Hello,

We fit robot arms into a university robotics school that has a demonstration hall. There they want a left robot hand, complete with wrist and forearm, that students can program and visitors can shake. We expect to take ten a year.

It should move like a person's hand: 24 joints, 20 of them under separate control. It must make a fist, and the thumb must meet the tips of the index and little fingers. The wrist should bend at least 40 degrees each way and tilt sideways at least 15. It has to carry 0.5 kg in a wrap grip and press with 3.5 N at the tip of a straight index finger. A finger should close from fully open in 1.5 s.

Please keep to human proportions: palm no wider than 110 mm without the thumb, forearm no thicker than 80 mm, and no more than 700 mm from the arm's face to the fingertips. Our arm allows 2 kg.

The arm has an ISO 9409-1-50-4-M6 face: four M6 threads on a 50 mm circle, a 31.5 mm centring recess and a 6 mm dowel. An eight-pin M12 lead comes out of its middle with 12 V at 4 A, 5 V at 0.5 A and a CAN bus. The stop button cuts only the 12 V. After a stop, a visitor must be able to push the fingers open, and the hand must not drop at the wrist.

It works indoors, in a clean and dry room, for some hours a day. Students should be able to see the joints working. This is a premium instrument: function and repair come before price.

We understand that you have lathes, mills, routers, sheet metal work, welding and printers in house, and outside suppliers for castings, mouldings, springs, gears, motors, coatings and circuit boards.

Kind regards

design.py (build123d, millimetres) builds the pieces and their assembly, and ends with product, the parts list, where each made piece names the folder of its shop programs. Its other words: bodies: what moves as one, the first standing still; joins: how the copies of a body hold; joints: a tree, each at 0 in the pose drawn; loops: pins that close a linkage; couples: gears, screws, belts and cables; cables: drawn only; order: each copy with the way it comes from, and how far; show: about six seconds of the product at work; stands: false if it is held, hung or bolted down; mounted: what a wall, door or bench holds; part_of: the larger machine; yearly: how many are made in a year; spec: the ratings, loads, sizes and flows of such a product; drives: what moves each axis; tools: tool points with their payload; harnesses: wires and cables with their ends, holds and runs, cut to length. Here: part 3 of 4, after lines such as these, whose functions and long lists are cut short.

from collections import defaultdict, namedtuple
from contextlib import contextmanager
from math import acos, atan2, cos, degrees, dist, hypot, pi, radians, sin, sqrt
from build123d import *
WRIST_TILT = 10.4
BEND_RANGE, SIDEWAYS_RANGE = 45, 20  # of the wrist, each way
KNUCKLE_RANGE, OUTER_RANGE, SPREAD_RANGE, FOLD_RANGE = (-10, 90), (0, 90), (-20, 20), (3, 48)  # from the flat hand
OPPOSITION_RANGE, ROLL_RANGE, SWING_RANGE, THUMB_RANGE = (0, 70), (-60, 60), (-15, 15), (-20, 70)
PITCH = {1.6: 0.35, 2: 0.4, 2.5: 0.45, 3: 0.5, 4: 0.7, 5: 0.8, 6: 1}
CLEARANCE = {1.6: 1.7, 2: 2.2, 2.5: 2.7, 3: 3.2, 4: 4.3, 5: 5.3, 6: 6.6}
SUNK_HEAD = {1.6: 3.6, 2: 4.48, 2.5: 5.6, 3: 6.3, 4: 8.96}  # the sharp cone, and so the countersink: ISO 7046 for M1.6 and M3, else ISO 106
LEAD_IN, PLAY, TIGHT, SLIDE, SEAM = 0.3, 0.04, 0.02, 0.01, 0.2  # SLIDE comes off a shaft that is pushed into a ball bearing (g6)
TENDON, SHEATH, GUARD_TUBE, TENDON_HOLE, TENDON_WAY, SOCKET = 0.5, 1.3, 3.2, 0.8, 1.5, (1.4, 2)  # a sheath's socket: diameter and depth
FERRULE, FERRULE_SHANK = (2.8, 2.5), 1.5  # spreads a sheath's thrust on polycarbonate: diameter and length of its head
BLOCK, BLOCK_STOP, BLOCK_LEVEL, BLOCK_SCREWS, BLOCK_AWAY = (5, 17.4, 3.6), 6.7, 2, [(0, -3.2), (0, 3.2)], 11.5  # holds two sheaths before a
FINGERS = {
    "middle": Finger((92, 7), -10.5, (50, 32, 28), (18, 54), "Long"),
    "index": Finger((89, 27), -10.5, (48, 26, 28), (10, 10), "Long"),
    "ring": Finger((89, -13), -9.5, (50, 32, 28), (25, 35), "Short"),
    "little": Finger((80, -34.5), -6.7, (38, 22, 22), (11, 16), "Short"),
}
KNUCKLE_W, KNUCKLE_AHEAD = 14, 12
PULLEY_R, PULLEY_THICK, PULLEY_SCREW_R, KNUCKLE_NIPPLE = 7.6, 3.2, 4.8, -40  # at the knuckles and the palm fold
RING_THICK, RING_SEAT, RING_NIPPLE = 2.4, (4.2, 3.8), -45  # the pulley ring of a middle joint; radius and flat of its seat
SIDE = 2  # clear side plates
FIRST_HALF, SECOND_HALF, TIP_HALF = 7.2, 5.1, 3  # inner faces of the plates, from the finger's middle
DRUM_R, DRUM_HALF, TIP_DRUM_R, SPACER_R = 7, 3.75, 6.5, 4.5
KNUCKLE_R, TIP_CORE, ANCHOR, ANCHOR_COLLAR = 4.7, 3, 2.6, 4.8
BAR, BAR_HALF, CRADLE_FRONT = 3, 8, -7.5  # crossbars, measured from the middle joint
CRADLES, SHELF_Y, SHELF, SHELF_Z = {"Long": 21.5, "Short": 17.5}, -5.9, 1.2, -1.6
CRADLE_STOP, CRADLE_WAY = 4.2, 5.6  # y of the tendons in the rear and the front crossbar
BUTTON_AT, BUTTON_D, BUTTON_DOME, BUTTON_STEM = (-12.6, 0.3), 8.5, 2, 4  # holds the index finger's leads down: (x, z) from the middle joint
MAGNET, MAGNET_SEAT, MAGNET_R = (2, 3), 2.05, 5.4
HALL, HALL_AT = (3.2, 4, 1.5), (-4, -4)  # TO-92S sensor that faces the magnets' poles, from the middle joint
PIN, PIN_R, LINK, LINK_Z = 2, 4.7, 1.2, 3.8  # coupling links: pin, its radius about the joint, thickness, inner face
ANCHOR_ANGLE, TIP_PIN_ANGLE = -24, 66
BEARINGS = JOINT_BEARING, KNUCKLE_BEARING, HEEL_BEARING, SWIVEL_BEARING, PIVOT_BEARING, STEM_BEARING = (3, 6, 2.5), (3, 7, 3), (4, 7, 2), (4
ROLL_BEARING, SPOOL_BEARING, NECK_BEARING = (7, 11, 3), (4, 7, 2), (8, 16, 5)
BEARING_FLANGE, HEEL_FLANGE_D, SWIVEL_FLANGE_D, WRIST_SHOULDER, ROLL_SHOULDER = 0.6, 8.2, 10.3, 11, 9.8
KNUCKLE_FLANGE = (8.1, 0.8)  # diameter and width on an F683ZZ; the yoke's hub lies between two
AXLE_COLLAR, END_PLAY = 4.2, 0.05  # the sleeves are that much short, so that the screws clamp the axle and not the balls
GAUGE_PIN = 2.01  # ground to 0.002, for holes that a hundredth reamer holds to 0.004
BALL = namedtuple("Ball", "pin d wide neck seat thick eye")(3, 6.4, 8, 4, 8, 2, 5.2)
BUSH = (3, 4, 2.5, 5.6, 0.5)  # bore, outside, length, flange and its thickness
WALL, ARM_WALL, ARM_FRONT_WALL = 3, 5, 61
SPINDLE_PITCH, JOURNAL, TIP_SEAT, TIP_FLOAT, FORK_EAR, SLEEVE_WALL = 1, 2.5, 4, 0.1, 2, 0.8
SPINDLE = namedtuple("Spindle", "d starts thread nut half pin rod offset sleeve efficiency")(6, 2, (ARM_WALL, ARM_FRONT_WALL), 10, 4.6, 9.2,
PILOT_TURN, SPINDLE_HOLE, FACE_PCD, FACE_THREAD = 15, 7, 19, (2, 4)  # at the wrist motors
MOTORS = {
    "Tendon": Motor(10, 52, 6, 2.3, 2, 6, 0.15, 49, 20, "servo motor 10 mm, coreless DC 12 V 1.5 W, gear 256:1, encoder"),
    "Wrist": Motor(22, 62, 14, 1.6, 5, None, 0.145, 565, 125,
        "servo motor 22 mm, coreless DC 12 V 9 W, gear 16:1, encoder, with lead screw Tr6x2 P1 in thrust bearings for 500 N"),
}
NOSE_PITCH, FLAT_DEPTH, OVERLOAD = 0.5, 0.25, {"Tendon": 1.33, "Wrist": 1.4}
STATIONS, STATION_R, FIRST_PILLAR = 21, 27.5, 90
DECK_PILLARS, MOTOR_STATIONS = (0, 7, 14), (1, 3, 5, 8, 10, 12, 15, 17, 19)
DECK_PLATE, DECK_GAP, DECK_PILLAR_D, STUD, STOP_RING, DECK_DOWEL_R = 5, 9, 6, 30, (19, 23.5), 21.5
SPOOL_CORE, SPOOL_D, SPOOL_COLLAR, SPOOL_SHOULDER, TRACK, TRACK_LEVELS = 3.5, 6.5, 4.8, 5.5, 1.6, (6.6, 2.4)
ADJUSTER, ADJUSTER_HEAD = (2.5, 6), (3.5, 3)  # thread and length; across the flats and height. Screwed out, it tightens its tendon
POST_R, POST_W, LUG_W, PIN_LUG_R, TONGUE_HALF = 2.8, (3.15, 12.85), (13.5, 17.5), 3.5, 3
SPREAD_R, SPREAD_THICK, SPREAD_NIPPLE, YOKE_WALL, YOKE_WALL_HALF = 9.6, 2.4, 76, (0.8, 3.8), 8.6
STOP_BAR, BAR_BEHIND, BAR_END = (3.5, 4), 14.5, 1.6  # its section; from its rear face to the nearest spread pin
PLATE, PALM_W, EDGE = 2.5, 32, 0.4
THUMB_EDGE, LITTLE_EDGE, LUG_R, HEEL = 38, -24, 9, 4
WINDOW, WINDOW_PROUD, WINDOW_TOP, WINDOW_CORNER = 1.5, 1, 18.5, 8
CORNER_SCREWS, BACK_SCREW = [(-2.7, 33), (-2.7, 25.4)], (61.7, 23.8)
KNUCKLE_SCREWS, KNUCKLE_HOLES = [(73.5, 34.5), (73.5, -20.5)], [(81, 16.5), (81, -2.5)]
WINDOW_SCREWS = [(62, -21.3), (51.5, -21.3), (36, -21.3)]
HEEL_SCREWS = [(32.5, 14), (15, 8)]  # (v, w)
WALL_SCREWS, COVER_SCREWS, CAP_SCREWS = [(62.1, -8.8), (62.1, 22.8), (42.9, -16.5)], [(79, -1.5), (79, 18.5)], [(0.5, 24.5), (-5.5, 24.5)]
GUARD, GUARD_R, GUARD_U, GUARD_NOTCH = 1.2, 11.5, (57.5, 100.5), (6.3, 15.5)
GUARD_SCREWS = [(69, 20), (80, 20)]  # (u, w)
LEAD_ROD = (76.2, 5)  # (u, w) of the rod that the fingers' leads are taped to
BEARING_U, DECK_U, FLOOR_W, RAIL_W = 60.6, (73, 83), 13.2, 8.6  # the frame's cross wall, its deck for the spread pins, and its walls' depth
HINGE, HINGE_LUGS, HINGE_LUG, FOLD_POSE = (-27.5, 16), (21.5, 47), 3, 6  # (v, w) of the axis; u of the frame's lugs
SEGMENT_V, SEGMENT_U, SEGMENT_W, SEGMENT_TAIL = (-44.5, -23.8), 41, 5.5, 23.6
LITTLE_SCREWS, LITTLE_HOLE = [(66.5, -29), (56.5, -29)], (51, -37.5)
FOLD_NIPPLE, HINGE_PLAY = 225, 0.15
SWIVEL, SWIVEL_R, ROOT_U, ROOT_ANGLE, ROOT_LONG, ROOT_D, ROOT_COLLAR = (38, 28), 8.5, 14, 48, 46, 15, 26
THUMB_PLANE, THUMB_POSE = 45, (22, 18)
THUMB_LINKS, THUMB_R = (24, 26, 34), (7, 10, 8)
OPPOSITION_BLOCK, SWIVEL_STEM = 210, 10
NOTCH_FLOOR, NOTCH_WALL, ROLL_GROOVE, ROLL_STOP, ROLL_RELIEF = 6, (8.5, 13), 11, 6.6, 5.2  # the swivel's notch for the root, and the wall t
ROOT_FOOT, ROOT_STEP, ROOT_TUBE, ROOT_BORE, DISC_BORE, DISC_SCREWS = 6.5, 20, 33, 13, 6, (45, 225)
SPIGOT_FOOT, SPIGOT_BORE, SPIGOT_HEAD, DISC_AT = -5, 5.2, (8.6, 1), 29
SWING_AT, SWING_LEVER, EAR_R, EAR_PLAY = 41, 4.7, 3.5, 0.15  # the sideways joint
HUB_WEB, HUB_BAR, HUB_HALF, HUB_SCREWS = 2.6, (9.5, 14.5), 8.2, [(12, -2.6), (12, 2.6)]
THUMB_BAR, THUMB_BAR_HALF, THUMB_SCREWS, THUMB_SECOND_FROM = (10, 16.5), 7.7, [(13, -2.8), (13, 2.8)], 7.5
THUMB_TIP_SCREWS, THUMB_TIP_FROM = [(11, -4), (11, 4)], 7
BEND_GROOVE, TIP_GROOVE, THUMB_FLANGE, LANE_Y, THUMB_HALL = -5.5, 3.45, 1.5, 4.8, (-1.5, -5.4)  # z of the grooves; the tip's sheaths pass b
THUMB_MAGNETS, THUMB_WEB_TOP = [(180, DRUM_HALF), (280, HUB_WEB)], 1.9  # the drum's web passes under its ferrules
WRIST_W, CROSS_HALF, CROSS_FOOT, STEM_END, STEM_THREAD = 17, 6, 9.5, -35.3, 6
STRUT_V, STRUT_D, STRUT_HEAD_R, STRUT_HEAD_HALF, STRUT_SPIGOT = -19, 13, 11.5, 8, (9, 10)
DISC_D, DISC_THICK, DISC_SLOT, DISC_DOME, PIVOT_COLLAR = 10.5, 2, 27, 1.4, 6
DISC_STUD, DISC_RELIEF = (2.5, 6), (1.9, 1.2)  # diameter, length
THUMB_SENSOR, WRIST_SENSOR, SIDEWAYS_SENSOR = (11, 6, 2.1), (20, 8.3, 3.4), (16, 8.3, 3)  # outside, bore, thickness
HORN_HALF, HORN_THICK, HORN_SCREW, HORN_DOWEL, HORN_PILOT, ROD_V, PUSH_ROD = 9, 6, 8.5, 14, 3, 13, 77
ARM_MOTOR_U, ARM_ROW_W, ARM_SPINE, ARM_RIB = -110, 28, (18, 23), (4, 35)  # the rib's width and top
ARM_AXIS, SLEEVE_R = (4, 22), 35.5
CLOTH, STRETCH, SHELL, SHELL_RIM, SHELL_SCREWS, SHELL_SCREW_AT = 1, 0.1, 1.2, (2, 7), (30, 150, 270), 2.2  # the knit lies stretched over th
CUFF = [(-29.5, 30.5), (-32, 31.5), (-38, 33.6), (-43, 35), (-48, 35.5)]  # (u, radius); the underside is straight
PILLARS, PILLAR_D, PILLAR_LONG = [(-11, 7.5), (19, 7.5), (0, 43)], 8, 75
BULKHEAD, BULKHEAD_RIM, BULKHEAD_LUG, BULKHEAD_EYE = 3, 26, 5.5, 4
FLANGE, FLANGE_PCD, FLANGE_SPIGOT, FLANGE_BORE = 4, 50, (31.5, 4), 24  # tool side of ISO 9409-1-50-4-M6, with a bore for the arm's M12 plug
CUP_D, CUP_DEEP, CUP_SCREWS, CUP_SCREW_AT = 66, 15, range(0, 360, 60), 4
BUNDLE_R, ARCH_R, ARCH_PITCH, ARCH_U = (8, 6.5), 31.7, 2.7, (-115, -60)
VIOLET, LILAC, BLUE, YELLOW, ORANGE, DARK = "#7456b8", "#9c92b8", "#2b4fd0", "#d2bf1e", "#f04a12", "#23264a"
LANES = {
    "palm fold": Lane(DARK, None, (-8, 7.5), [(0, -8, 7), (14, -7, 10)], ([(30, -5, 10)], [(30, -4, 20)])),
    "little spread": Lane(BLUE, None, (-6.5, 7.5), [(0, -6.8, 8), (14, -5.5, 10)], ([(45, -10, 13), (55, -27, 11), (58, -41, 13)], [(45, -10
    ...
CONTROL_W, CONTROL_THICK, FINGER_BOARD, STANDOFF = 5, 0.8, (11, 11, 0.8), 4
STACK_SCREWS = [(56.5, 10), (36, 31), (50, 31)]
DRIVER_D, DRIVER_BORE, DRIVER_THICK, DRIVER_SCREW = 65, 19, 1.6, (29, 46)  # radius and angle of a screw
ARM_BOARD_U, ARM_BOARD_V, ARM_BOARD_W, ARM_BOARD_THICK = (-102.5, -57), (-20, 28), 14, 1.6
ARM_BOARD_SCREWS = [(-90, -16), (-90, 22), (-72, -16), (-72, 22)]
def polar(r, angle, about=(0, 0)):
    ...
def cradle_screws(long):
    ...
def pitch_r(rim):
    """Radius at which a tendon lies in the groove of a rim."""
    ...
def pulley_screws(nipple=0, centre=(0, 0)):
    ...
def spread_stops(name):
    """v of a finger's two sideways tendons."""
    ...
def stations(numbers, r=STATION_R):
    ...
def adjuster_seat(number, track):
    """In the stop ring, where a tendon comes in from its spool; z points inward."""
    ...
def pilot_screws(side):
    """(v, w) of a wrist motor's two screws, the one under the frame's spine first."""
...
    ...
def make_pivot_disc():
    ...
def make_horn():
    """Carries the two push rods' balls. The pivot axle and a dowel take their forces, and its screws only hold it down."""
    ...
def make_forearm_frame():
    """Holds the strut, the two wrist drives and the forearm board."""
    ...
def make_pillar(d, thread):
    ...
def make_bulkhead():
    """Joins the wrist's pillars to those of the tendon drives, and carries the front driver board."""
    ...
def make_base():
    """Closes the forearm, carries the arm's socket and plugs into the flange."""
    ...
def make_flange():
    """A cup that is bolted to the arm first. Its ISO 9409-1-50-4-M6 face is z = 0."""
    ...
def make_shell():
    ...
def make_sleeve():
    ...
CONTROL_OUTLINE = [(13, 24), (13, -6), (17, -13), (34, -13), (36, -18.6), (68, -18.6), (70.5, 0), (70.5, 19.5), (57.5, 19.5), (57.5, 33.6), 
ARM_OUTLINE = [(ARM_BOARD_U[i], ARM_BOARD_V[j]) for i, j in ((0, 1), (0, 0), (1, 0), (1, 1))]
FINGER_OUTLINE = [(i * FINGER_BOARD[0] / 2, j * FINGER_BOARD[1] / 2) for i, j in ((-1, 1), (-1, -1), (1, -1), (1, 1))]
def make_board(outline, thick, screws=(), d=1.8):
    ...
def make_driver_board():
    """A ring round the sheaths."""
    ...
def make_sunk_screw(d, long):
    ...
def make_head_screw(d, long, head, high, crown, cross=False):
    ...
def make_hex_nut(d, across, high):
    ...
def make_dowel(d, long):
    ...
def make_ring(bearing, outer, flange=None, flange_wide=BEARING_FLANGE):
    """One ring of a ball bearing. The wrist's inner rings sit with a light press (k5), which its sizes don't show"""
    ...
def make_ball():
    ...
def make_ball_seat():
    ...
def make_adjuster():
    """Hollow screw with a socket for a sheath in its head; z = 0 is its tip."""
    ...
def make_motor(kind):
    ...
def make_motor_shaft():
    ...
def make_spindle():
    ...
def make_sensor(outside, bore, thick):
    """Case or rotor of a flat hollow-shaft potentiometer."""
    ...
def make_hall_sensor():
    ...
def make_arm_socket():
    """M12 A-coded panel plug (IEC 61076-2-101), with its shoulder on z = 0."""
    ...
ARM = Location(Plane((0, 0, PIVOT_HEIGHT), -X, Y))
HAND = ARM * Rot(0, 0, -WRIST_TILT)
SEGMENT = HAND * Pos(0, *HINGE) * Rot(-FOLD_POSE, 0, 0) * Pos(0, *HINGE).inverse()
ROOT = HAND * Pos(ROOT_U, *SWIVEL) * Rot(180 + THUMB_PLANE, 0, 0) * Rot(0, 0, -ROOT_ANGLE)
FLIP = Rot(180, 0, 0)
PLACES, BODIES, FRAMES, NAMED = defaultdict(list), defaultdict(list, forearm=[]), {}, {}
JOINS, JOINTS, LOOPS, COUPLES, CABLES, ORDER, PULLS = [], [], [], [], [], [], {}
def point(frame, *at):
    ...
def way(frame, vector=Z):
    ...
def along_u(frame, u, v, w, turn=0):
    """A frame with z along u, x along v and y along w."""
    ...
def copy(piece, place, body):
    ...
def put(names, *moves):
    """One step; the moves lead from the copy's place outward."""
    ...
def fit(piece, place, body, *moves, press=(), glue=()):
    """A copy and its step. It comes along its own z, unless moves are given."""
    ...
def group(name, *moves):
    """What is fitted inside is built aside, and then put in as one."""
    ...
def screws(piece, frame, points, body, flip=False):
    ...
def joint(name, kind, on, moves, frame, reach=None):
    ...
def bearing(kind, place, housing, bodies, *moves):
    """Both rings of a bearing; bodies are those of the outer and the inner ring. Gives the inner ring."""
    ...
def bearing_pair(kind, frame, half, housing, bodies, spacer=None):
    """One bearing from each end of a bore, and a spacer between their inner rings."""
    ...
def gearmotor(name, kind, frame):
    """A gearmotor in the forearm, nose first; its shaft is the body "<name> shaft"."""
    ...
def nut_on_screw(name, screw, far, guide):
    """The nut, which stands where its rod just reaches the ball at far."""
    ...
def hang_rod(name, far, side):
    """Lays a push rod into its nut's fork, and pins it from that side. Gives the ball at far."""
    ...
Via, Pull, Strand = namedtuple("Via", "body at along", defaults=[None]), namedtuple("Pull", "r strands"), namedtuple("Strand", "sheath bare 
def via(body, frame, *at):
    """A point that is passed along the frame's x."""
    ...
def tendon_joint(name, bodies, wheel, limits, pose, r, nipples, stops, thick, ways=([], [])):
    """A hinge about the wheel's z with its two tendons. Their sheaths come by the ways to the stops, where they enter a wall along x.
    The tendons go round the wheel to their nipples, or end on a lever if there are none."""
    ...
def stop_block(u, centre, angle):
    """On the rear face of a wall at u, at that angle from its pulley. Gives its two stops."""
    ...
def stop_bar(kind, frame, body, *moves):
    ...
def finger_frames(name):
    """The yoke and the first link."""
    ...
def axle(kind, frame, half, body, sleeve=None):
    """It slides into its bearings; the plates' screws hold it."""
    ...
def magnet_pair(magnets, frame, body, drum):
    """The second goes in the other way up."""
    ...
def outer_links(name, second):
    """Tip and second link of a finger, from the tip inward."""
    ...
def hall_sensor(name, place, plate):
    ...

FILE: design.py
def lay_finger(name, housing, base):
    finger, (yoke, first), body, yoke_body = FINGERS[name], finger_frames(name), f"{name} first", f"{name} yoke"
    span, long, (kind, frame) = finger.links[0], CRADLES[finger.cradle], ("Little", SEGMENT) if name == "little" else ("Palm", HAND)
    end, rear, anchor = first * Pos(span, 0, 0), CRADLE_FRONT - long, polar(PIN_R, ANCHOR_ANGLE, (span, 0))
    second = end * Rot(0, 0, finger.pose[1])
    with group(f"{name} finger", 120 * way(yoke, X)):
        outer_links(name, second)
        axle("Axle", end, DRUM_HALF, body)
        with group(f"{name} cradle", -60 * way(end, X)):
            cradle = NAMED[f"{name} cradle"] = fit(f"{finger.cradle} cradle", end, body)
            NAMED[f"{name} board"] = fit("Finger board", end * Pos(rear + BAR + 0.25 + FINGER_BOARD[0] / 2, SHELF_Y, 0) * Rot(90, 0, 0), body, glue=[cradle])
            if name == "index":
                fit("Lead button", end * Pos(BUTTON_AT[0], SHELF_Y, BUTTON_AT[1]) * Rot(90, 0, 0), body, press=[cradle])
        with group(f"{name} yoke", -40 * way(first, X)):
            holder = fit("Yoke", yoke, yoke_body)
            bearing_pair("Knuckle", first, DRUM_HALF, holder, (yoke_body, body))
            for place in (yoke * Pos(0, 0, POST_W[0]) * FLIP, yoke * Pos(0, 0, POST_W[1])):
                fit("Bush", place, yoke_body, press=[holder])
            fit("Axle", first, body, -40 * way(first))
            fit("Pulley", first * Pos(0, 0, FIRST_HALF) * Rot(0, 0, KNUCKLE_NIPPLE) * FLIP, body, 40 * way(first))
        fit(f"{name.title()} plate", first * Pos(0, 0, -FIRST_HALF), body, -40 * way(first))
        with group(f"{name} anchor plate", 40 * way(first)):
            plate = fit(f"{name.title()} anchor plate", first * Pos(0, 0, FIRST_HALF), body)
            fit("Anchor pin", first * Pos(*anchor), body, -20 * way(first))
            screws("Screw M1.6x5", first, [(*anchor, FIRST_HALF + SIDE)], body)
            hall_sensor(name, end * Pos(*HALL_AT) * Rot(0, 0, 90), plate)
        for side, more in ((-1, []), (1, pulley_screws(KNUCKLE_NIPPLE))):
            screws("Screw M1.6x5", first, level([(0, 0), (span, 0), *[(span + x, y) for x, y in cradle_screws(long)], *more], side * (FIRST_HALF + SIDE)), body, side < 0)
    fit("Dowel 3x16", yoke * Pos(0, 0, 17) * FLIP, base, press=[housing])

    stops = [frame * Pos(BAR_U[kind], v, SPREAD_W) for v in spread_stops(name)]
    tendon_joint(f"{name} spread", (base, yoke_body), yoke * Pos(0, 0, SPREAD_W), SPREAD_RANGE, 0, pitch_r(SPREAD_R), None, stops, STOP_BAR[0])
    stops = [yoke * Pos(YOKE_WALL[0], -KNUCKLE_GROOVE, KNUCKLE_W + side * pitch_r(PULLEY_R)) for side in (-1, 1)]
    tendon_joint(f"{name} knuckle", (yoke_body, body), first * Pos(0, 0, KNUCKLE_GROOVE), KNUCKLE_RANGE, finger.pose[0], pitch_r(PULLEY_R), 2 * [KNUCKLE_NIPPLE],
        stops, YOKE_WALL[1] - YOKE_WALL[0])
    stops = [end * Pos(rear, side * CRADLE_STOP, RING_GROOVE) for side in (-1, 1)]
    ways = [[via(yoke_body, yoke, 0, KNUCKLE_GROOVE, KNUCKLE_W + side * KNUCKLE_R)] for side in (-1, 1)]  # past the knuckle, on the side that the pulley leaves free
    ways[0] += [via(yoke_body, yoke, KNUCKLE_AHEAD - 1, KNUCKLE_GROOVE, KNUCKLE_W - KNUCKLE_R), via(body, first, 1, -KNUCKLE_R, -KNUCKLE_GROOVE)]
    tendon_joint(f"{name} outer", (body, f"{name} second"), second * Pos(0, 0, RING_GROOVE), OUTER_RANGE, finger.pose[1], pitch_r(DRUM_R), 2 * [RING_NIPPLE], stops, BAR, ways)


def thumb_plates(piece, screw, frame, half, points, body):
    for side in (frame * FLIP, frame):
        fit(piece, side * Pos(0, 0, half), body)
        screws(screw, side, level(points, half + SIDE), body)


def ferrules(frame, x, y, z, body):
    """One in each of a crossbar's two sockets. Gives their mouths."""
    walls = [frame * Pos(x, side * y, z) for side in (1, -1)]
    for wall, side in zip(walls, (1, -1)):
        fit("Ferrule", wall * Rot(0, -90, 0), body, -SOCKET[1] * way(frame, X), 20 * side * way(frame, Y))
    return [wall * Pos(-FERRULE[1], 0, 0) for wall in walls]


def through_root(angle, *onward):
    """A sheath's way through the hollow spigot, at that angle from the root's y, and on through the stop disc if it goes further."""
    lane = polar(SPIGOT_BORE / 2 - 0.8, angle)
    return [via("thumb swivel", ROOT, x, *lane) for x in (SPIGOT_FOOT - 2, ROOT_STEP)] + ([via("thumb root", ROOT, DISC_AT + 1, *lane), *onward] if onward else [])


def lay_thumb(frame):
    swivel, barrel, first, rear = along_u(HAND, 0, *SWIVEL, THUMB_PLANE), ROOT * Rot(0, 90, 0), ROOT * Pos(ROOT_LONG, 0, 0), -way(HAND, X)
    second = first * Pos(THUMB_LINKS[0], 0, 0) * Rot(0, 0, THUMB_POSE[0])
    tip = second * Pos(THUMB_LINKS[1], 0, 0) * Rot(0, 0, THUMB_POSE[1])
    ring = bearing("Swivel", swivel * Pos(0, 0, BEARING_U - BEARING_FLANGE) * FLIP, frame, ("palm", "thumb swivel"))
    stops = stop_block(BEARING_U, SWIVEL, OPPOSITION_BLOCK)
    with group("thumb", 150 * rear):
        JOINS.append([body := fit("Swivel", swivel, "thumb swivel"), ring, "press"])
        fit("Pulley ring", wheel := swivel * Pos(0, 0, OPPOSITION_U), "thumb swivel", glue=[body])
        fit("Root washer", barrel * Pos(0, 0, NOTCH_FLOOR), "thumb swivel")
        with group("thumb root", 60 * way(barrel)):
            root = fit("Thumb root", barrel, "thumb root")
            bearing_pair("Roll", barrel * Pos(0, 0, (ROOT_FOOT + ROOT_STEP) / 2), (ROOT_STEP - ROOT_FOOT) / 2, root, ("thumb root", "thumb swivel"))
        fit("Spigot", barrel, "thumb swivel", glue=[body])
        fit("Stop disc", barrel * Pos(0, 0, DISC_AT), "thumb root")
        for angle in DISC_SCREWS:
            fit("Screw M1.6x5", barrel * Rot(0, 0, angle) * Pos(SWIVEL_R, 0, DISC_AT + WALL / 2) * Rot(0, 90, 0), "thumb root")
        with group("thumb links", 60 * way(barrel)):
            core = fit("Thumb tip", tip, "thumb tip")
            bearing_pair("Joint", tip * Pos(0, 0, TIP_BEARING_AT - DRUM_HALF), DRUM_HALF, core, ("thumb tip", "thumb second"))
            thumb_plates("Thumb tip plate", "Screw M1.6x4", tip, TIP_HALF, [*THUMB_TIP_SCREWS, (THUMB_LINKS[2] - THUMB_R[2], 0)], "thumb tip")
            axle("Tip axle", tip, TIP_BEARING_AT, "thumb second", "Thumb washer")
            with group("thumb drum", -40 * way(second, X)):
                drum = fit("Thumb drum", second, "thumb second")
                half = (DRUM_HALF + BEND_BEARING_AT) / 2
                bearing_pair("Joint", second * Pos(0, 0, DRUM_HALF - half), half, drum, ("thumb second", "thumb first"), "Thumb")
                magnet_pair(THUMB_MAGNETS, second, "thumb second", drum)
                tip_stops = ferrules(second, THUMB_BAR[0], pitch_r(TIP_DRUM_R), TIP_GROOVE, "thumb second")
            thumb_plates("Thumb second plate", "Screw M1.6x6", second, SECOND_HALF, THUMB_SCREWS, "thumb second")
            for side in (tip * FLIP, tip):
                fit("Screw M1.6x5", side * Pos(0, 0, SECOND_HALF + SIDE), "thumb second")
            axle("Axle", second * FLIP, BEND_BEARING_AT, "thumb first", "Thumb washer")
            fit("Thumb hub", first, "thumb first", -40 * way(first, X))
            bend_stops = ferrules(first, HUB_BAR[0], pitch_r(DRUM_R), BEND_GROOVE, "thumb first")
            fit("Thumb plate", first * FLIP * Pos(0, 0, FIRST_HALF), "thumb first")
            with group("thumb sensor plate", 40 * way(first)):
                hall_sensor("thumb", first * Pos(THUMB_LINKS[0], 0, 0) * Pos(*THUMB_HALL), fit("Thumb plate", first * Pos(0, 0, FIRST_HALF), "thumb first"))
            for side in (first * FLIP, first):
                screws("Screw M1.6x6", side, level([(0, 0), *HUB_SCREWS], FIRST_HALF + SIDE), "thumb first")
                fit("Screw M1.6x5", side * Pos(THUMB_LINKS[0], 0, FIRST_HALF + SIDE), "thumb first")
        fit("Dowel 2x16", (swing := ROOT * Pos(SWING_AT, 0, 0) * Rot(90, 0, 0)) * Pos(0, 0, -8), "thumb root", press=[root])

    with group("corner cap", 60 * rear):
        ring = bearing("Heel", swivel * Pos(0, 0, HEEL + BEARING_FLANGE), fit("Corner cap", HAND, "palm"), ("palm", "thumb swivel"))
    screws("Button screw M3x18", along_u(HAND, -LUG_R, 0, 0), level(HEEL_SCREWS, 0), "palm", flip=True)
    angle_sensor("Thumb", swivel * Pos(0, 0, -LUG_R) * FLIP, ("palm", "thumb swivel"), "Corner cap-1")
    JOINS.extend([[ring, body, "press"], ["Thumb sensor rotor-1", body, "press"]])  # the rotor grips by the spring in its bore

    tendon_joint("thumb opposition", ("palm", "thumb swivel"), wheel, OPPOSITION_RANGE, 0, pitch_r(DRUM_R), 2 * [RING_NIPPLE], stops[::-1], BLOCK[0])
    stops = [ROOT * Pos(ROLL_GROOVE, NOTCH_WALL[1], side * ROLL_STOP) * Rot(0, 0, -90) for side in (1, -1)]
    tendon_joint("thumb roll", ("thumb swivel", "thumb root"), barrel * Pos(0, 0, ROLL_GROOVE), ROLL_RANGE, 0, pitch_r(ROOT_D / 2), (-90, -90), stops, NOTCH_WALL[1] - NOTCH_WALL[0],
        [[via("thumb swivel", stop, -4, 0, 0)] for stop in stops])
    stops = [ROOT * Pos(DISC_AT, 0, side * SWING_LEVER) for side in (1, -1)]
    tendon_joint("thumb sideways", ("thumb root", "thumb first"), swing, SWING_RANGE, 0, SWING_LEVER, None, stops, WALL, [through_root(90), through_root(-90)])
    ways = [through_root(side * 60 - 90, Via("thumb first", point(first, -7, side * 3.8, -3.8))) for side in (1, -1)]
    tendon_joint("thumb bend", ("thumb first", "thumb second"), second * Pos(0, 0, BEND_GROOVE), THUMB_RANGE, THUMB_POSE[0], pitch_r(DRUM_R), 2 * [BEND_NIPPLE],
        bend_stops, FERRULE[1] + HUB_BAR[1] - HUB_BAR[0], ways)
    r = pitch_r(TIP_DRUM_R)
    ways = [through_root(90 - side * 60, Via("thumb first", point(first, -7, side * 3.8, 3.8)), via("thumb first", first, HUB_BAR[0], side * r, TIP_GROOVE)) for side in (1, -1)]
    ways[1] += [via("thumb first", first, THUMB_LINKS[0] - 3, -r, 4.6), via("thumb second", second, 3, -r, TIP_GROOVE)]
    tendon_joint("thumb tip", ("thumb second", "thumb tip"), tip * Pos(0, 0, TIP_GROOVE), OUTER_RANGE, THUMB_POSE[1], r, 2 * [RING_NIPPLE],
        tip_stops, FERRULE[1] + THUMB_BAR[1] - THUMB_BAR[0], ways)


def angle_sensor(kind, place, bodies, holder):
    FRAMES[f"{kind} sensor"] = place
    put([case := copy(f"{kind} sensor", place, bodies[0]), copy(f"{kind} sensor rotor", place, bodies[1])], 40 * way(place))
    JOINS.append([case, holder, "glue"])


def lay_hand():
    frame, hinge = fit("Palm frame", HAND, "palm"), along_u(HAND, 0, *HINGE)
    for place in (hinge * Pos(0, 0, HINGE_LUGS[0] + HINGE_LUG), hinge * Pos(0, 0, HINGE_LUGS[1]) * FLIP):
        fit("Bush", place, "palm", 4 * way(place), -40 * way(HAND, Y), press=[frame])
    stop_bar("Palm", HAND, "palm", 80 * way(HAND, X))
    stops = stop_block(FOLD_WALL, HINGE, 0)
    for name in PALM_FINGERS:
        lay_finger(name, frame, "palm")

    with group("segment", -80 * way(HAND, Y)):
        segment = fit("Segment", SEGMENT, "segment")
        fit("Pulley", wheel := along_u(SEGMENT, SEGMENT_U, *HINGE, FOLD_NIPPLE) * FLIP, "segment", 40 * way(SEGMENT))
        screws("Screw M1.6x8", along_u(SEGMENT, HINGE_LUGS[1] - BUSH[4] - HINGE_PLAY, 0, 0), level(pulley_screws(FOLD_NIPPLE, HINGE), 0), "segment")
        stop_bar("Little", SEGMENT, "segment", 40 * way(HAND, X))
        lay_finger("little", segment, "segment")
    fit("Dowel 3x30", hinge * Pos(0, 0, HINGE_LUGS[0]), "segment", -60 * way(hinge), press=[segment])
    tendon_joint("palm fold", ("palm", "segment"), wheel * Pos(0, 0, PULLEY_THICK / 2), FOLD_RANGE, FOLD_POSE, pitch_r(PULLEY_R), (0, 0), stops, BLOCK[0])
    lay_thumb(frame)

    fit("Dowel 2x60", HAND * Pos(LEAD_ROD[0], LITTLE_EDGE + 1, LEAD_ROD[1]) * Rot(-90, 0, 0), "palm", 80 * way(HAND, Y), press=[frame])
    fit("Palm cover", HAND, "palm")
    screws("Screw M2x6", HAND, level(COVER_SCREWS + CAP_SCREWS, PALM_W + PLATE), "palm")
    screws("Screw M1.6x5", HAND, level(WALL_SCREWS, PALM_W + PLATE), "palm")
    fit("Guard", HAND, "palm", 80 * way(HAND, Y))
    screws("Screw M1.6x5", HAND * Rot(-90, 0, 0), [(u, -w, GUARD_V + GUARD_R) for u, w in GUARD_SCREWS], "palm")


def driver_board(deck):
    """On spacers, at the far end of a motor plate's pillars."""
    foot = deck * Pos(0, 0, -PILLAR_LONG)
    put([copy("Board spacer", foot * Pos(*at), "forearm") for at in DRIVER_SCREWS], 40 * way(deck))
    fit("Driver board", foot * Pos(0, 0, STANDOFF), "forearm")
    screws("Pan screw M1.6x8", foot, level(DRIVER_SCREWS, STANDOFF + DRIVER_THICK), "forearm")


def motor_place(number):
    """The deck (0 the front one) and the channel of a station's motor, and its frame."""
    deck = int(number in MOTOR_STATIONS)
    channel = MOTOR_STATIONS.index(number if deck else STATIONS - number)
    return deck, channel, DECKS[deck] * Rot(0, 0, MOTOR_STATIONS[channel] * 360 / STATIONS) * Pos(STATION_R, 0, 0)


def motor_plate(deck, sense):
    plate = fit("Motor plate", deck, "forearm")
    for name, at in zip(LANES, stations(sense * number for number in SPOOL_STATIONS)):
        bearing("Spool", deck * Pos(*at, DECK_PLATE), plate, ("forearm", f"{name} shaft"))


def lay_tendon_drives():
    ahead, motors = 60 * way(RING), {name: motor_place(number)[2] for name, number in zip(LANES, SPOOL_STATIONS)}
    motor_plate(DECKS[1], 1)
    put([copy("Spool", frame, f"{name} shaft") for name, frame in motors.items()], ahead)
    with group("stop ring", ahead):
        ring = fit("Stop ring", RING, "forearm")
        for at in stations(DECK_PILLARS[1:], DECK_DOWEL_R):
            fit("Dowel 2x16", RING * Pos(*at, DECK_GAP / 2 - 8), "forearm", press=[ring])
        for place in (RING * adjuster_seat(number, track) for number in SPOOL_STATIONS for track in (0, 1)):
            fit("Adjuster", place, "forearm", 14 * way(place), ahead)
    with group("front motor plate", ahead):
        motor_plate(DECKS[0], -1)
    put([copy("Stud", RING * Pos(*at, (DECK_GAP - STUD) / 2), "forearm") for at in stations(DECK_PILLARS)], ahead)
    for deck in DECKS:
        put([copy("Deck pillar", deck * Pos(*at, -PILLAR_LONG), "forearm") for at in stations(DECK_PILLARS)], -40 * way(deck))
    for name, frame in motors.items():
        gearmotor(name, "Tendon", frame)


def cable(d, finish, points):
    """Where a point has no direction of its own, it is passed from the one before toward the one after."""
    ways = [p.along or (p.at - a.at).normalized() + (b.at - p.at).normalized() for a, p, b in zip([None, *points], points, [*points[1:], None])]
    CABLES.append({"d": d, "finish": finish, "through": [[p.body, p.at, along.normalized()] for p, along in zip(points, ways)]})


def across_wrist(name, offset):
    """A pair's way from the shell's back through the cuff into the palm; its two sheaths lie offset from it."""
    lane, angle = LANES[name], 270 + ARCH_PITCH * (list(LANES).index(name) - (len(LANES) - 1) / 2)
    arch = [via("forearm", ARM, u, *polar(ARCH_R - offset, angle, ARM_AXIS)) for u in ARCH_U]
    cuff = Via("forearm", point(ARM, CUFF[0][0], *polar(offset, 50, lane.cuff)))
    return [*arch, cuff, *[Via("palm", point(HAND, u, v, w + offset)) for u, v, w in lane.wrist]]

def lay_tendons():
    for name, number in zip(LANES, SPOOL_STATIONS):
        lane, pull, motor = LANES[name], PULLS[name], FRAMES[f"{name} motor"]
        for track, (strand, palm) in enumerate(zip(pull.strands, lane.palm)):
            adjuster, head = RING * adjuster_seat(number, track) * Rot(0, -90, 0), ADJUSTER[1] + ADJUSTER_HEAD[1]
            sheath = [via("forearm", adjuster, x, 0, 0) for x in (head - SOCKET[1], head)]
            sheath += [via("forearm", ARM, u, *polar(BUNDLE_R[track], FIRST_PILLAR + number * 360 / STATIONS, centre)) for u, centre in BUNDLE]
            sheath += [*across_wrist(name, (track - 0.5) * SOCKET[0]), *[Via("palm", point(HAND, *at)) for at in palm], *strand.sheath]
            touch = via("forearm", adjuster, STOP_RING[1] - STATION_R, 0, 0)
            knot = Via(f"{name} shaft", point(RING, *stations([number])[0], TRACK_LEVELS[track]), -touch.along)
            cable(SHEATH, f"{lane.colour} plastic", sheath)
            cable(TENDON, f"{VIOLET} plastic", [knot, touch, *sheath, *strand.bare])
        winds = -1 if way(motor).cross(touch.at - knot.at).dot(touch.along) > 0 else 1
        COUPLES.append({"follows": f"{name} shaft", "drive": name, "ratio": winds * strand.sense * pull.r / SPOOL_R, "cable": True})
        if lane.tube:
            *way_in, last = across_wrist(name, 0)[1:]
            cable(GUARD_TUBE, f"{lane.tube} plastic", [*way_in, last._replace(along=last.at - way_in[-1].at)])


def lay_forearm():
    frame = fit("Forearm frame", ARM, "forearm")
    for name, side in WRIST_DRIVES.items():
        screw = along_u(ARM, ARM_MOTOR_U, side * ROD_V, ARM_ROW_W)
        # The tip bush floats in its seat, and its compound sets with the spindle's journal in it.
        fit("Tip bush", screw * Pos(0, 0, ARM_FRONT_WALL), "forearm", (WALL + 1) * way(screw), 60 * way(screw, Y), glue=[frame])
        nut = nut_on_screw(name, screw, horn_pin(side), -side)
        fit("Dowel 4x62", screw * Pos(-side * SPINDLE.offset, 0, ARM_FRONT_WALL + WALL - 62), "forearm", 140 * way(screw), press=[frame])
        spindle = gearmotor(name, "Wrist", screw * Rot(0, 0, -side * PILOT_TURN))
        COUPLES.append({"follows": f"{name} shaft", "drive": f"{name} nut", "ratio": -360 / (SPINDLE.starts * SPINDLE_PITCH), "starts": SPINDLE.starts, "between": [spindle, nut]})
        for at, out in zip(pilot_screws(side), (-30, 30)):
            fit("Cap screw M2x8", along_u(ARM, ARM_MOTOR_U + ARM_WALL, *at), "forearm", 9 * way(screw), out * way(ARM))
    put([copy("Pillar", along_u(ARM, BULKHEAD_U + BULKHEAD, *at), "forearm") for at in PILLARS], -80 * way(ARM, X))
    screws("Button screw M4x12", along_u(ARM, ARM_MOTOR_U + ARM_WALL, 0, 0), level(PILLARS, 0), "forearm")
    fit("Forearm board", ARM * Pos(0, 0, ARM_BOARD_W) * FLIP, "forearm")
    screws("Pan screw M2x6", ARM, level(ARM_BOARD_SCREWS, ARM_BOARD_W - ARM_BOARD_THICK), "forearm", flip=True)
    bulkhead, base = along_u(ARM, BULKHEAD_U, *ARM_AXIS), along_u(ARM, BASE_U, *ARM_AXIS)
    fit("Bulkhead", bulkhead, "forearm", -60 * way(bulkhead))
    screws("Button screw M4x12", along_u(ARM, BULKHEAD_U, 0, 0), level(PILLARS, 0), "forearm", flip=True)
    driver_board(DECKS[0])
    with group("tendon drives", -100 * way(base)):
        lay_tendon_drives()
    for place in (bulkhead * Rot(0, 0, FIRST_PILLAR + number * 360 / STATIONS) * Pos(STATION_R, 0, BULKHEAD) for number in DECK_PILLARS):
        fit("Cap screw M3x10", place, "forearm", 12 * way(place), 40 * way(place, X))
    with group("base", -60 * way(base)):
        fit("Base", base, "forearm")
        driver_board(DECKS[1])
    screws("Screw M3x10", base * Rot(0, 0, FIRST_PILLAR), level(stations(DECK_PILLARS), 0), "forearm", flip=True)
    fit("Arm socket", base * FLIP, "forearm")


def horn_pin(side):
    return HAND * Pos(0, side * ROD_V, HORN_W) * Rot(-90 * side, 0, 0)


def lay_wrist():
    cross, back, rear = ARM * Pos(0, 0, WRIST_W) * Rot(-90, 0, 0), -60 * way(HAND), -200 * way(ARM, X)
    head, top = cross * Pos(0, 0, STRUT_V), PALM_W + PLATE
    fit("Dowel 3x6", HAND * Pos(HORN_DOWEL, 0, PALM_W), "palm", press=["Palm cover-1"])
    horn = fit("Horn", HAND, "palm")
    screws("Screw M2x6", HAND, [(HORN_SCREW, 0, HORN_W + 0.5)], "palm")
    with group("wrist", back):
        block = fit("Wrist cross", cross, "cross")
        fit("Pivot axle", HAND, "palm", back, press=bearing_pair("Pivot", HAND * Pos(0, 0, WRIST_W), CROSS_HALF, block, ("cross", "palm")))
        sleeve = fit("Pivot sleeve", over_cross := ARM * Pos(0, 0, WRIST_W + CROSS_HALF), "palm")
        angle_sensor("Sideways", over_cross, ("cross", "palm"), block)
        JOINS.append(["Sideways sensor rotor-1", sleeve, "press"])
        with group("strut", -60 * way(cross)):
            strut_copy = fit("Strut", ARM * Location(Plane((0, STRUT_V, WRIST_W), -Z, -X)), "forearm")
            for kind, side in (("Neck", head), ("Stem", head * FLIP)):
                JOINS.append([bearing(kind, side * Pos(0, 0, STRUT_HEAD_HALF), strut_copy, ("forearm", "cross")), block, "press"])
        angle_sensor("Wrist", head * FLIP * Pos(0, 0, STRUT_HEAD_HALF), ("forearm", "cross"), strut_copy)
        fit("Stem nut", head * FLIP * Pos(0, 0, STRUT_HEAD_HALF + WRIST_SENSOR[2]), "cross")
    screws("Screw M2.5x8", HAND, [(0, 0, top + HORN_THICK)], "palm")
    with group("forearm", rear):
        lay_forearm()
    NAMED["strut screw"] = fit("Cap screw M3x10", ARM * Pos(*STRUT_SCREW) * FLIP, "forearm")
    for name, side in WRIST_DRIVES.items():
        ball = hang_rod(name, horn_pin(side), side)
        fit("Dowel 3x14", horn_pin(side) * Pos(0, 0, BALL.wide / 2 - 14), "palm", 15 * way(horn_pin(side)), -back, press=[horn, ball])


def lay_covers():
    back, rear = -60 * way(HAND), -400 * way(ARM, X)
    put([copy("Board spacer", HAND * Pos(*at, CONTROL_W), "palm") for at in STACK_SCREWS], back)
    fit("Control board", HAND * Pos(0, 0, CONTROL_W) * FLIP, "palm")
    screws("Pan screw M1.6x8", HAND, level(STACK_SCREWS, CONTROL_W - CONTROL_THICK), "palm", flip=True)
    fit("Knuckle plate", HAND, "palm", back)
    screws("Screw M2x6", HAND, level(KNUCKLE_SCREWS, 0), "palm", flip=True)
    fit("Segment plate", SEGMENT, "segment", -60 * way(SEGMENT))
    screws("Screw M2x6", SEGMENT, level(LITTLE_SCREWS, 0), "segment", flip=True)
    fit("Back plate", HAND, "palm", back)
    screws("Screw M3x8", HAND, level([*CORNER_SCREWS, BACK_SCREW], 0), "palm", flip=True)
    fit("Pivot disc", ARM * Rot(0, 0, DISC_SLOT) * FLIP, "palm")
    fit("Window", HAND, "palm", back)
    screws("Screw M1.6x6", HAND, level(WINDOW_SCREWS, -WINDOW_PROUD), "palm", flip=True)
    fit("Shell", ARM, "forearm", rear)
    for angle in SHELL_SCREWS:
        fit("Screw M2x6", along_u(ARM, BASE_U + SHELL_SCREW_AT, *ARM_AXIS, angle) * Pos(SLEEVE_R - CLOTH - SEAM, 0, 0) * Rot(0, 90, 0), "forearm")
    fit("Sleeve", ARM, "forearm", rear, press=["Shell-1"])  # it holds by its own stretch
    fit("Flange", along_u(ARM, BASE_U - CUP_DEEP - FLANGE, *ARM_AXIS), "forearm", rear)
    for angle in CUP_SCREWS:
        fit("Screw M3x8", along_u(ARM, BASE_U - CUP_SCREW_AT, *ARM_AXIS, angle) * Pos(CUP_D / 2, 0, 0) * Rot(0, 90, 0), "forearm")


RING = along_u(ARM, STOP_RING_U, *ARM_AXIS, FIRST_PILLAR)
DECKS = [RING * Pos(0, 0, DECK_GAP + DECK_PLATE) * FLIP, RING * Pos(0, 0, -DECK_PLATE)]  # the motors' faces of the front and the rear plate
BUNDLE = [(STOP_RING_U + 14, ARM_AXIS), (BULKHEAD_U - STANDOFF, ARM_AXIS), (-168, (2, 11))]  # u and centre of the sheaths' bundle, which bows round the wrist motors
joint("wrist bend", "hinge", "forearm", "cross", ARM * Pos(0, STRUT_V, WRIST_W) * Rot(90, 0, 0), [-BEND_RANGE, BEND_RANGE])
joint("wrist sideways", "hinge", "cross", "palm", HAND * Pos(0, 0, WRIST_W), [WRIST_TILT - SIDEWAYS_RANGE, WRIST_TILT + SIDEWAYS_RANGE])
lay_hand()
lay_wrist()
lay_covers()
lay_tendons()


if __name__ == "__main__":

    def copies(piece, shape):
        return [place * shape for place in PLACES[piece]]

    assembly = Compound(children=[
        *copies("Palm frame", make_palm_frame()),  # Palm frame
        *copies("Back plate", make_back_plate()),  # Back plate
        *copies("Knuckle plate", make_knuckle_plate()),  # Knuckle plate
        *copies("Window", make_window()),  # Window
        *copies("Guard", make_guard()),  # Guard
        *copies("Corner cap", make_corner_cap()),  # Corner cap
        *copies("Palm cover", make_palm_cover()),  # Palm cover
        *copies("Segment", make_segment()),  # Segment
        *copies("Segment plate", make_segment_plate()),  # Segment plate
        *copies("Index plate", make_first_plate("index", -1)),  # Index plate
        *copies("Index anchor plate", make_first_plate("index", 1)),  # Index anchor plate
        *copies("Middle plate", make_first_plate("middle", -1)),  # Middle plate
        *copies("Middle anchor plate", make_first_plate("middle", 1)),  # Middle anchor plate
        *copies("Ring plate", make_first_plate("ring", -1)),  # Ring plate
        *copies("Ring anchor plate", make_first_plate("ring", 1)),  # Ring anchor plate
        *copies("Little plate", make_first_plate("little", -1)),  # Little plate
        *copies("Little anchor plate", make_first_plate("little", 1)),  # Little anchor plate
        *copies("Short second plate", make_second_plate(FINGERS["little"].links[1])),  # Short second plate
        *copies("Short tip link", make_tip_link(FINGERS["little"].links[1])),  # Short tip link
        *copies("Medium second plate", make_second_plate(FINGERS["index"].links[1])),  # Medium second plate
        *copies("Medium tip link", make_tip_link(FINGERS["index"].links[1])),  # Medium tip link
        *copies("Long second plate", make_second_plate(FINGERS["middle"].links[1])),  # Long second plate
        *copies("Long tip link", make_tip_link(FINGERS["middle"].links[1])),  # Long tip link
        *copies("Tip plate", make_tip_plate(FINGERS["index"].links[2])),  # Tip plate
        *copies("Short tip plate", make_tip_plate(FINGERS["little"].links[2])),  # Short tip plate
        *copies("Thumb tip plate", make_tip_plate(THUMB_LINKS[2], THUMB_R[2], THUMB_TIP_FROM, THUMB_TIP_SCREWS)),  # Thumb tip plate
        *copies("Thumb second plate", make_second_plate(THUMB_LINKS[1], THUMB_SECOND_FROM, THUMB_SCREWS)),  # Thumb second plate
        *copies("Yoke", make_yoke()),  # Yoke
        *copies("Drum", make_drum()),  # Drum
        *copies("Thumb drum", make_thumb_drum()),  # Thumb drum
        *copies("Thumb tip", make_thumb_tip()),  # Thumb tip
        *copies("Tip drum", make_tip_drum()),  # Tip drum
        *copies("Long cradle", make_cradle("Long")),  # Long cradle
        *copies("Short cradle", make_cradle("Short")),  # Short cradle
        *copies("Lead button", make_button()),  # Lead button
        *copies("Tip spacer", make_spacer(2 * SPACER_R, TIP_CORE + 0.05, 2 * TIP_HALF)),  # Tip spacer
        *copies("Tip core", make_spacer(TIP_CORE, 1.6, 2 * TIP_HALF)),  # Tip core
        *copies("Axle", make_axle(FIRST_HALF, DRUM_HALF)),  # Axle
        *copies("Tip axle", make_axle(SECOND_HALF, TIP_HALF)),  # Tip axle
        *copies("Axle sleeve", make_spacer(AXLE_COLLAR, JOINT_BEARING[0] + TIGHT, FIRST_HALF - DRUM_HALF - END_PLAY)),  # Axle sleeve
        *copies("Tip axle sleeve", make_spacer(AXLE_COLLAR, JOINT_BEARING[0] + 0.1, SECOND_HALF - TIP_HALF - END_PLAY)),  # Tip axle sleeve
        *copies("Joint spacer", make_spacer(*RING_SPACERS["Joint"])),  # Joint spacer
        *copies("Tip joint spacer", make_spacer(*RING_SPACERS["Tip joint"])),  # Tip joint spacer
        *copies("Knuckle spacer", make_spacer(*RING_SPACERS["Knuckle"])),  # Knuckle spacer
        *copies("Anchor pin", make_anchor_pin()),  # Anchor pin
        *copies("Pulley", make_pulley()),  # Pulley
        *copies("Pulley ring", make_pulley_ring()),  # Pulley ring
        *copies("Stop block", make_stop_block()),  # Stop block
        *copies("Palm stop bar", make_stop_bar("Palm")),  # Palm stop bar
        *copies("Little stop bar", make_stop_bar("Little")),  # Little stop bar
        *copies("Push rod", make_push_rod()),  # Push rod
        *copies("Wrist nut", make_wrist_nut()),  # Wrist nut
        *copies("Bush", make_bush(*BUSH)),  # Bush
        *copies("Tip bush", make_spacer(TIP_SEAT - TIP_FLOAT, JOURNAL + PLAY, WALL)),  # Tip bush
        *copies("Spool", make_spool()),  # Spool
        *copies("Motor plate", make_motor_plate()),  # Motor plate
        *copies("Stop ring", make_stop_ring()),  # Stop ring
        *copies("Swivel", make_swivel()),  # Swivel
        *copies("Thumb root", make_thumb_root()),  # Thumb root
        *copies("Spigot", make_spigot()),  # Spigot
        *copies("Root washer", make_spacer(*RING_SPACERS["Roll"][:2], ROOT_FOOT - NOTCH_FLOOR)),  # Root washer
        *copies("Roll spacer", make_spacer(*RING_SPACERS["Roll"])),  # Roll spacer
        *copies("Stop disc", make_stop_disc()),  # Stop disc
        *copies("Thumb hub", make_thumb_hub()),  # Thumb hub
        *copies("Thumb plate", make_thumb_plate()),  # Thumb plate
        *copies("Thumb spacer", make_spacer(*RING_SPACERS["Thumb"])),  # Thumb spacer
        *copies("Thumb washer", make_spacer(*RING_SPACERS["Thumb"][:2], THUMB_WASHER - END_PLAY)),  # Thumb washer
        *copies("Ferrule", make_ferrule()),  # Ferrule
        *copies("Wrist cross", make_wrist_cross()),  # Wrist cross
        *copies("Strut", make_strut()),  # Strut
        *copies("Pivot axle", make_pivot_axle()),  # Pivot axle
        *copies("Pivot sleeve", make_spacer(PIVOT_COLLAR, PIVOT_BEARING[0] + 0.1, PALM_W - WRIST_W - CROSS_HALF)),  # Pivot sleeve
        *copies("Pivot spacer", make_spacer(*RING_SPACERS["Pivot"])),  # Pivot spacer
        *copies("Pivot disc", make_pivot_disc()),  # Pivot disc
        *copies("Horn", make_horn()),  # Horn
        *copies("Forearm frame", make_forearm_frame()),  # Forearm frame
        *copies("Pillar", make_pillar(PILLAR_D, 4)),  # Pillar
        *copies("Deck pillar", make_pillar(DECK_PILLAR_D, 3)),  # Deck pillar
        *copies("Bulkhead", make_bulkhead()),  # Bulkhead
        *copies("Base", make_base()),  # Base
        *copies("Flange", make_flange()),  # Flange
        *copies("Shell", make_shell()),  # Shell
        *copies("Sleeve", make_sleeve()),  # Sleeve
        *copies("Board spacer", make_spacer(3.2, 1.8, STANDOFF)),  # Board spacer
        *copies("Control board", make_board(CONTROL_OUTLINE, CONTROL_THICK, STACK_SCREWS)),  # Control board
        *copies("Driver board", make_driver_board()),  # Driver board
        *copies("Finger board", make_board(FINGER_OUTLINE, FINGER_BOARD[2])),  # Finger board
        *copies("Forearm board", make_board(ARM_OUTLINE, ARM_BOARD_THICK, ARM_BOARD_SCREWS, CLEARANCE[2])),  # Forearm board
        *copies("Tendon motor", make_motor("Tendon")),  # Tendon motor
        *copies("Tendon motor shaft", make_motor_shaft()),  # Tendon motor shaft
        *copies("Wrist motor", make_motor("Wrist")),  # Wrist motor
        *copies("Wrist motor shaft", make_spindle()),  # Wrist motor shaft
        *copies("Adjuster", make_adjuster()),  # Adjuster
        *copies("Joint bearing outer", make_ring(JOINT_BEARING, True)),  # Joint bearing outer
        *copies("Joint bearing inner", make_ring(JOINT_BEARING, False)),  # Joint bearing inner
        *copies("Knuckle bearing outer", make_ring(KNUCKLE_BEARING, True, *KNUCKLE_FLANGE)),  # Knuckle bearing outer
        *copies("Knuckle bearing inner", make_ring(KNUCKLE_BEARING, False)),  # Knuckle bearing inner
        *copies("Heel bearing outer", make_ring(HEEL_BEARING, True, HEEL_FLANGE_D)),  # Heel bearing outer
        *copies("Heel bearing inner", make_ring(HEEL_BEARING, False)),  # Heel bearing inner
        *copies("Swivel bearing outer", make_ring(SWIVEL_BEARING, True, SWIVEL_FLANGE_D)),  # Swivel bearing outer
        *copies("Swivel bearing inner", make_ring(SWIVEL_BEARING, False)),  # Swivel bearing inner
        *copies("Pivot bearing outer", make_ring(PIVOT_BEARING, True)),  # Pivot bearing outer
        *copies("Pivot bearing inner", make_ring(PIVOT_BEARING, False)),  # Pivot bearing inner
        *copies("Neck bearing outer", make_ring(NECK_BEARING, True)),  # Neck bearing outer
        *copies("Neck bearing inner", make_ring(NECK_BEARING, False)),  # Neck bearing inner
        *copies("Stem bearing outer", make_ring(STEM_BEARING, True)),  # Stem bearing outer
        *copies("Stem bearing inner", make_ring(STEM_BEARING, False)),  # Stem bearing inner
        *copies("Roll bearing outer", make_ring(ROLL_BEARING, True)),  # Roll bearing outer
        *copies("Roll bearing inner", make_ring(ROLL_BEARING, False)),  # Roll bearing inner
        *copies("Spool bearing outer", make_ring(SPOOL_BEARING, True)),  # Spool bearing outer
        *copies("Spool bearing inner", make_ring(SPOOL_BEARING, False)),  # Spool bearing inner
        *copies("Wrist ball", make_ball()),  # Wrist ball
        *copies("Wrist ball seat", make_ball_seat()),  # Wrist ball seat
        *copies("Magnet", make_dowel(*MAGNET)),  # Magnet
        *copies("Thumb sensor", make_sensor(*THUMB_SENSOR)),  # Thumb sensor
        *copies("Thumb sensor rotor", make_sensor(THUMB_SENSOR[1] - 0.1, HEEL_BEARING[0] - 2 * TIGHT, THUMB_SENSOR[2])),  # Thumb sensor rotor
        *copies("Wrist sensor", make_sensor(*WRIST_SENSOR)),  # Wrist sensor
        *copies("Wrist sensor rotor", make_sensor(WRIST_SENSOR[1] - 0.1, 3, WRIST_SENSOR[2])),  # Wrist sensor rotor
        *copies("Sideways sensor", make_sensor(*SIDEWAYS_SENSOR)),  # Sideways sensor
        *copies("Sideways sensor rotor", make_sensor(SIDEWAYS_SENSOR[1] - 0.1, PIVOT_COLLAR - 2 * TIGHT, SIDEWAYS_SENSOR[2])),  # Sideways sensor rotor
        *copies("Hall sensor", make_hall_sensor()),  # Hall sensor
        *copies("Arm socket", make_arm_socket()),  # Arm socket
        *copies("Dowel 2x8", make_dowel(GAUGE_PIN, 8)),  # Dowel 2x8
        *copies("Dowel 2x16", make_dowel(GAUGE_PIN, 16)),  # Dowel 2x16
        *copies("Dowel 2x60", make_dowel(GAUGE_PIN, 60)),  # Dowel 2x60
        *copies("Dowel 3x6", make_dowel(3, 6)),  # Dowel 3x6
        *copies("Dowel 3x12", make_dowel(3, 12)),  # Dowel 3x12
        *copies("Dowel 3x14", make_dowel(3, 14)),  # Dowel 3x14
        *copies("Dowel 3x16", make_dowel(3, 16)),  # Dowel 3x16
        *copies("Dowel 3x30", make_dowel(3, 30)),  # Dowel 3x30
        *copies("Dowel 4x62", make_dowel(4, 62)),  # Dowel 4x62
        *copies("Screw M1.6x4", make_sunk_screw(1.6, 4)),  # Screw M1.6x4
        *copies("Screw M1.6x5", make_sunk_screw(1.6, 5)),  # Screw M1.6x5
        *copies("Screw M1.6x6", make_sunk_screw(1.6, 6)),  # Screw M1.6x6
        *copies("Screw M1.6x8", make_sunk_screw(1.6, 8)),  # Screw M1.6x8
        *copies("Screw M2x6", make_sunk_screw(2, 6)),  # Screw M2x6
        *copies("Screw M2.5x8", make_sunk_screw(2.5, 8)),  # Screw M2.5x8
        *copies("Screw M3x8", make_sunk_screw(3, 8)),  # Screw M3x8
        *copies("Screw M3x10", make_sunk_screw(3, 10)),  # Screw M3x10
        *copies("Pan screw M1.6x8", make_head_screw(1.6, 8, 3.2, 1.3, 0.6, True)),  # Pan screw M1.6x8
        *copies("Pan screw M2x6", make_head_screw(2, 6, 4, 1.6, 0.8, True)),  # Pan screw M2x6
        *copies("Button screw M3x18", make_head_screw(3, 18, 5.7, 1.65, 1.4)),  # Button screw M3x18
        *copies("Button screw M4x12", make_head_screw(4, 12, 7.6, 2.2, 1.9)),  # Button screw M4x12
        *copies("Cap screw M2x8", make_head_screw(2, 8, 3.8, 2, 0.2)),  # Cap screw M2x8
        *copies("Cap screw M3x10", make_head_screw(3, 10, 5.5, 3, 0.3)),  # Cap screw M3x10
        *copies("Stud", make_dowel(3, STUD)),  # Stud
        *copies("Stem nut", make_hex_nut(3, 5.5, 4)),  # Stem nut
    ])

# ---------------------------------------------------------------- Product

MADE = {
    ("aluminium 6061-T6", "aluminium"): ["Palm frame", "Back plate", "Corner cap", "Palm cover", "Forearm frame", "Pillar", "Base", "Flange",
        "Motor plate", "Stop ring"],
    ("PC", "clear"): ["Window", "Knuckle plate", "Segment plate", "Index plate", "Index anchor plate", "Middle plate", "Middle anchor plate", "Ring plate", "Ring anchor plate", "Little plate",
        "Little anchor plate", "Short second plate", "Medium second plate", "Long second plate", "Tip plate", "Short tip plate", "Thumb tip plate", "Tip spacer",
        "Thumb plate", "Thumb second plate", "Thumb hub", "Thumb drum", "Thumb tip"],
    ("aluminium 5052-H32", "aluminium"): ["Guard"],
    ("aluminium 7075-T6", "aluminium"): ["Segment", "Yoke", "Drum", "Tip drum", "Long cradle", "Short cradle", "Pulley", "Pulley ring", "Stop block", "Palm stop bar",
        "Little stop bar", "Stop disc", "Horn", "Bulkhead", "Deck pillar", "Spool"],
    ("aluminium 7075-T6", "grey anodised"): ["Swivel", "Thumb root"],
    ("stainless steel 304", "stainless steel"): ["Short tip link", "Medium tip link", "Long tip link", "Push rod"],
    ("stainless steel 303", "stainless steel"): ["Axle", "Tip axle", "Axle sleeve", "Tip axle sleeve", "Tip core", "Lead button", "Spigot", "Root washer",
        "Wrist cross", "Strut", "Pivot sleeve", "Thumb washer", *(f"{name} spacer" for name in RING_SPACERS)],
    ("alloy steel 42CrMo4", "blackened steel"): ["Pivot axle"],
    ("phosphor bronze", "bronze"): ["Wrist nut", "Bush", "Tip bush", "Anchor pin"],
    ("brass C360", "brass"): ["Pivot disc", "Ferrule"],
    ("PA12", "black plastic"): ["Shell"],
    ("fabric", "black fabric"): ["Sleeve"],
    ("acetal (POM)", "white plastic"): ["Board spacer"],
    ("FR4", "#b9743a plastic"): ["Control board", "Finger board"],
    ("FR4", "green plastic"): ["Driver board", "Forearm board"],
}


def thread(male, d, start, end, pitch=None, ys=(0,)):
    return [{"male": male, "d": d, "pitch": pitch or PITCH[d], "from": [0, y, start], "to": [0, y, end]} for y in ys]


PIECES = {name: {"folder": name.lower().replace(" ", "_"), "material": material, "finish": finish} for (material, finish), names in MADE.items() for name in names}
PIECES["Wrist nut"]["threads"] = thread(False, SPINDLE.d, -SPINDLE.nut / 2, SPINDLE.nut / 2, SPINDLE_PITCH)
PIECES["Pivot disc"]["threads"], PIECES["Pivot axle"]["threads"] = thread(True, DISC_STUD[0], -DISC_RELIEF[1], -DISC_STUD[1]), thread(False, DISC_STUD[0], 0.2, 7.2)
PIECES["Wrist cross"]["threads"] = thread(True, 3, STEM_END, STEM_END + STEM_THREAD)

for kind, motor in MOTORS.items():
    PIECES[f"{kind} motor"] = {"bought": motor.name, "finish": "blackened steel", "grams": motor.grams}
    PIECES[f"{kind} motor shaft"] = {"bought": motor.name, "finish": "steel"}
PIECES["Tendon motor"]["threads"] = thread(True, MOTORS["Tendon"].nose, 0, MOTORS["Tendon"].nose_long, NOSE_PITCH)
PIECES["Wrist motor"]["threads"] = thread(False, FACE_THREAD[0], 0, -FACE_THREAD[1], ys=(FACE_PCD / 2, -FACE_PCD / 2))
PIECES["Wrist motor shaft"]["threads"] = thread(True, SPINDLE.d, SPINDLE.thread[0], SPINDLE.thread[1] - SEAM, SPINDLE_PITCH)
for kind, name in (("Joint", "ball bearing MR63ZZ 3x6x2.5"), ("Knuckle", "flanged ball bearing F683ZZ 3x7x3"), ("Heel", "flanged ball bearing MF74 4x7x2"),
    ("Swivel", "flanged ball bearing F684 4x9x2.5"), ("Pivot", "BEARING 624"), ("Stem", "BEARING 686"), ("Roll", "ball bearing MR117ZZ 7x11x3"),
    ("Spool", "ball bearing MR74 4x7x2"), ("Neck", "BEARING 688")):
    PIECES |= {f"{kind} bearing {ring}": {"bought": name, "finish": "steel"} for ring in ("outer", "inner")}
for piece in PLACES:
    kind, _, size = piece.rpartition(" ")
    if kind and size.startswith("M"):
        standard = {"Screw": "ISO10642", "Pan screw": "ISO7045", "Button screw": "ISO7380", "Cap screw": "ISO4762"}[kind]
        PIECES[piece] = {"bought": f"{standard} {size}", "finish": "stainless steel"}
    elif kind == "Dowel":
        PIECES[piece] = {"bought": f"dowel pin {size}, hardened and ground steel" + (f", oversize {GAUGE_PIN}" if size.startswith("2x") else ""), "finish": "steel"}
for d, long in ((1.6, 4), (1.6, 5), (1.6, 6), (1.6, 8), (3, 8), (3, 10)):
    PIECES[f"Screw M{d}x{long}"] |= {"bought": f"countersunk screw ISO 7046 M{d}x{long} A2", "threads": thread(True, d, (d - SUNK_HEAD[d]) / 2, -long)}
BALL_JOINT = f"spherical plain bearing {BALL.pin}x{BALL.seat}x{BALL.wide}, necked for high misalignment"
PIECES |= {
    "Wrist ball": {"bought": BALL_JOINT, "finish": "steel"},
    "Wrist ball seat": {"bought": BALL_JOINT, "finish": "brass"},
    "Adjuster": {"bought": "Bowden adjuster M2.5x6, brass", "finish": "brass", "threads": thread(True, ADJUSTER[0], 0, ADJUSTER[1])},
    "Magnet": {"bought": "MAGNET 2x3"},
    "Thumb sensor": {"bought": "hollow-shaft potentiometer 11 mm, 10 k", "finish": "black plastic", "grams": 0.4},
    "Thumb sensor rotor": {"bought": "hollow-shaft potentiometer 11 mm, 10 k", "finish": "grey plastic", "grams": 0.1},
    "Wrist sensor": {"bought": "hollow-shaft potentiometer 20 mm, 10 k", "finish": "#59603a plastic", "grams": 2},
    "Wrist sensor rotor": {"bought": "hollow-shaft potentiometer 20 mm, 10 k", "finish": "steel", "grams": 1},
    "Sideways sensor": {"bought": "hollow-shaft potentiometer 16 mm, 10 k", "finish": "black plastic", "grams": 1},
    "Sideways sensor rotor": {"bought": "hollow-shaft potentiometer 16 mm, 10 k", "finish": "grey plastic", "grams": 0.2},
    "Hall sensor": {"bought": "linear Hall sensor DRV5055A2, TO-92S", "finish": "black plastic", "grams": 0.1},
    "Arm socket": {"bought": "M12 panel plug, 8 pins, 30 V 2 A a pin, with leads", "finish": "nickel", "grams": 12, "threads": thread(True, 12, 0, -8, 1)},
    "Stud": {"bought": f"threaded stud DIN 976 M3x{STUD} A2", "finish": "stainless steel", "threads": thread(True, 3, 0, STUD)},
    "Stem nut": {"bought": "ISO10511 M3", "finish": "blackened steel"},
}

# ---------------------------------------------------------------- Wiring

MOTOR_COLOURS = "red black violet violet violet violet"


def led(frame, *points):
    return [point(frame, *p) for p in points]


def wires(size, colours):
    return [f"AWG{size} {'flex' if size == 32 else 'silicone'} {colour}" for colour in colours.split()]


def socket(board, ref, number=1):
    return {"board": f"{board} board-{number}", "ref": ref, "keyed": "label"}


def on_tab(number, r):
    """A tie round a tab of the forearm frame and a bundle of radius r."""
    return {"tie": "Forearm frame-1", "at": point(ARM, TIE_U, TIE_TABS[number], ARM_SPINE[0] - r), "along": way(ARM, X)}


def on_strut(angle, r):
    return {"tie": "Strut-1", "at": point(ARM, -36, *polar(STRUT_D / 2 + r, angle, (STRUT_V, WRIST_W))), "along": way(ARM, X)}


def on_rod(v, r):
    """Cloth tape round the palm's rod and a bundle that passes it r deeper in the palm."""
    return {"by": "tape", "on": "Dowel 2x60-1", "at": point(HAND, LEAD_ROD[0], v, LEAD_ROD[1] + r), "along": way(HAND, X)}


def lead(on, frame, at, out, row, pitch=0.7):
    return {"on": on, "by": "lead", "at": point(frame, *at), "out": way(frame, out).normalized(), "row": way(frame, row), "pitch": pitch}


def harness(name, after, a, b, nets, sizes, amps, route, holds=None, **style):
    """One run between two ends; amps are those of its first wires, and the rest carry signals."""
    rows = [[signal, f"a.{k}", f"b.{k}", size, load] for k, (signal, size, load) in enumerate(zip(nets, sizes, amps + [0.02] * len(nets)), 1)]
    return {"name": name, "after": after, "ends": {"a": a, "b": b}, "holds": holds or {}, "runs": [{"via": ["a", *route, "b"]} | style], "wires": rows}


def sleeved(leads, start):
    """The same leads with a black sleeve, from a hold to the loose point "sleeve"."""
    (run,) = leads["runs"]
    via, first, last = run["via"], run["via"].index(start), run["via"].index("sleeve")
    return leads | {"runs": [run | {"via": via[: first + 1]}, {"via": via[first : last + 1], "cover": "sleeve"}, run | {"via": via[last:]}]}
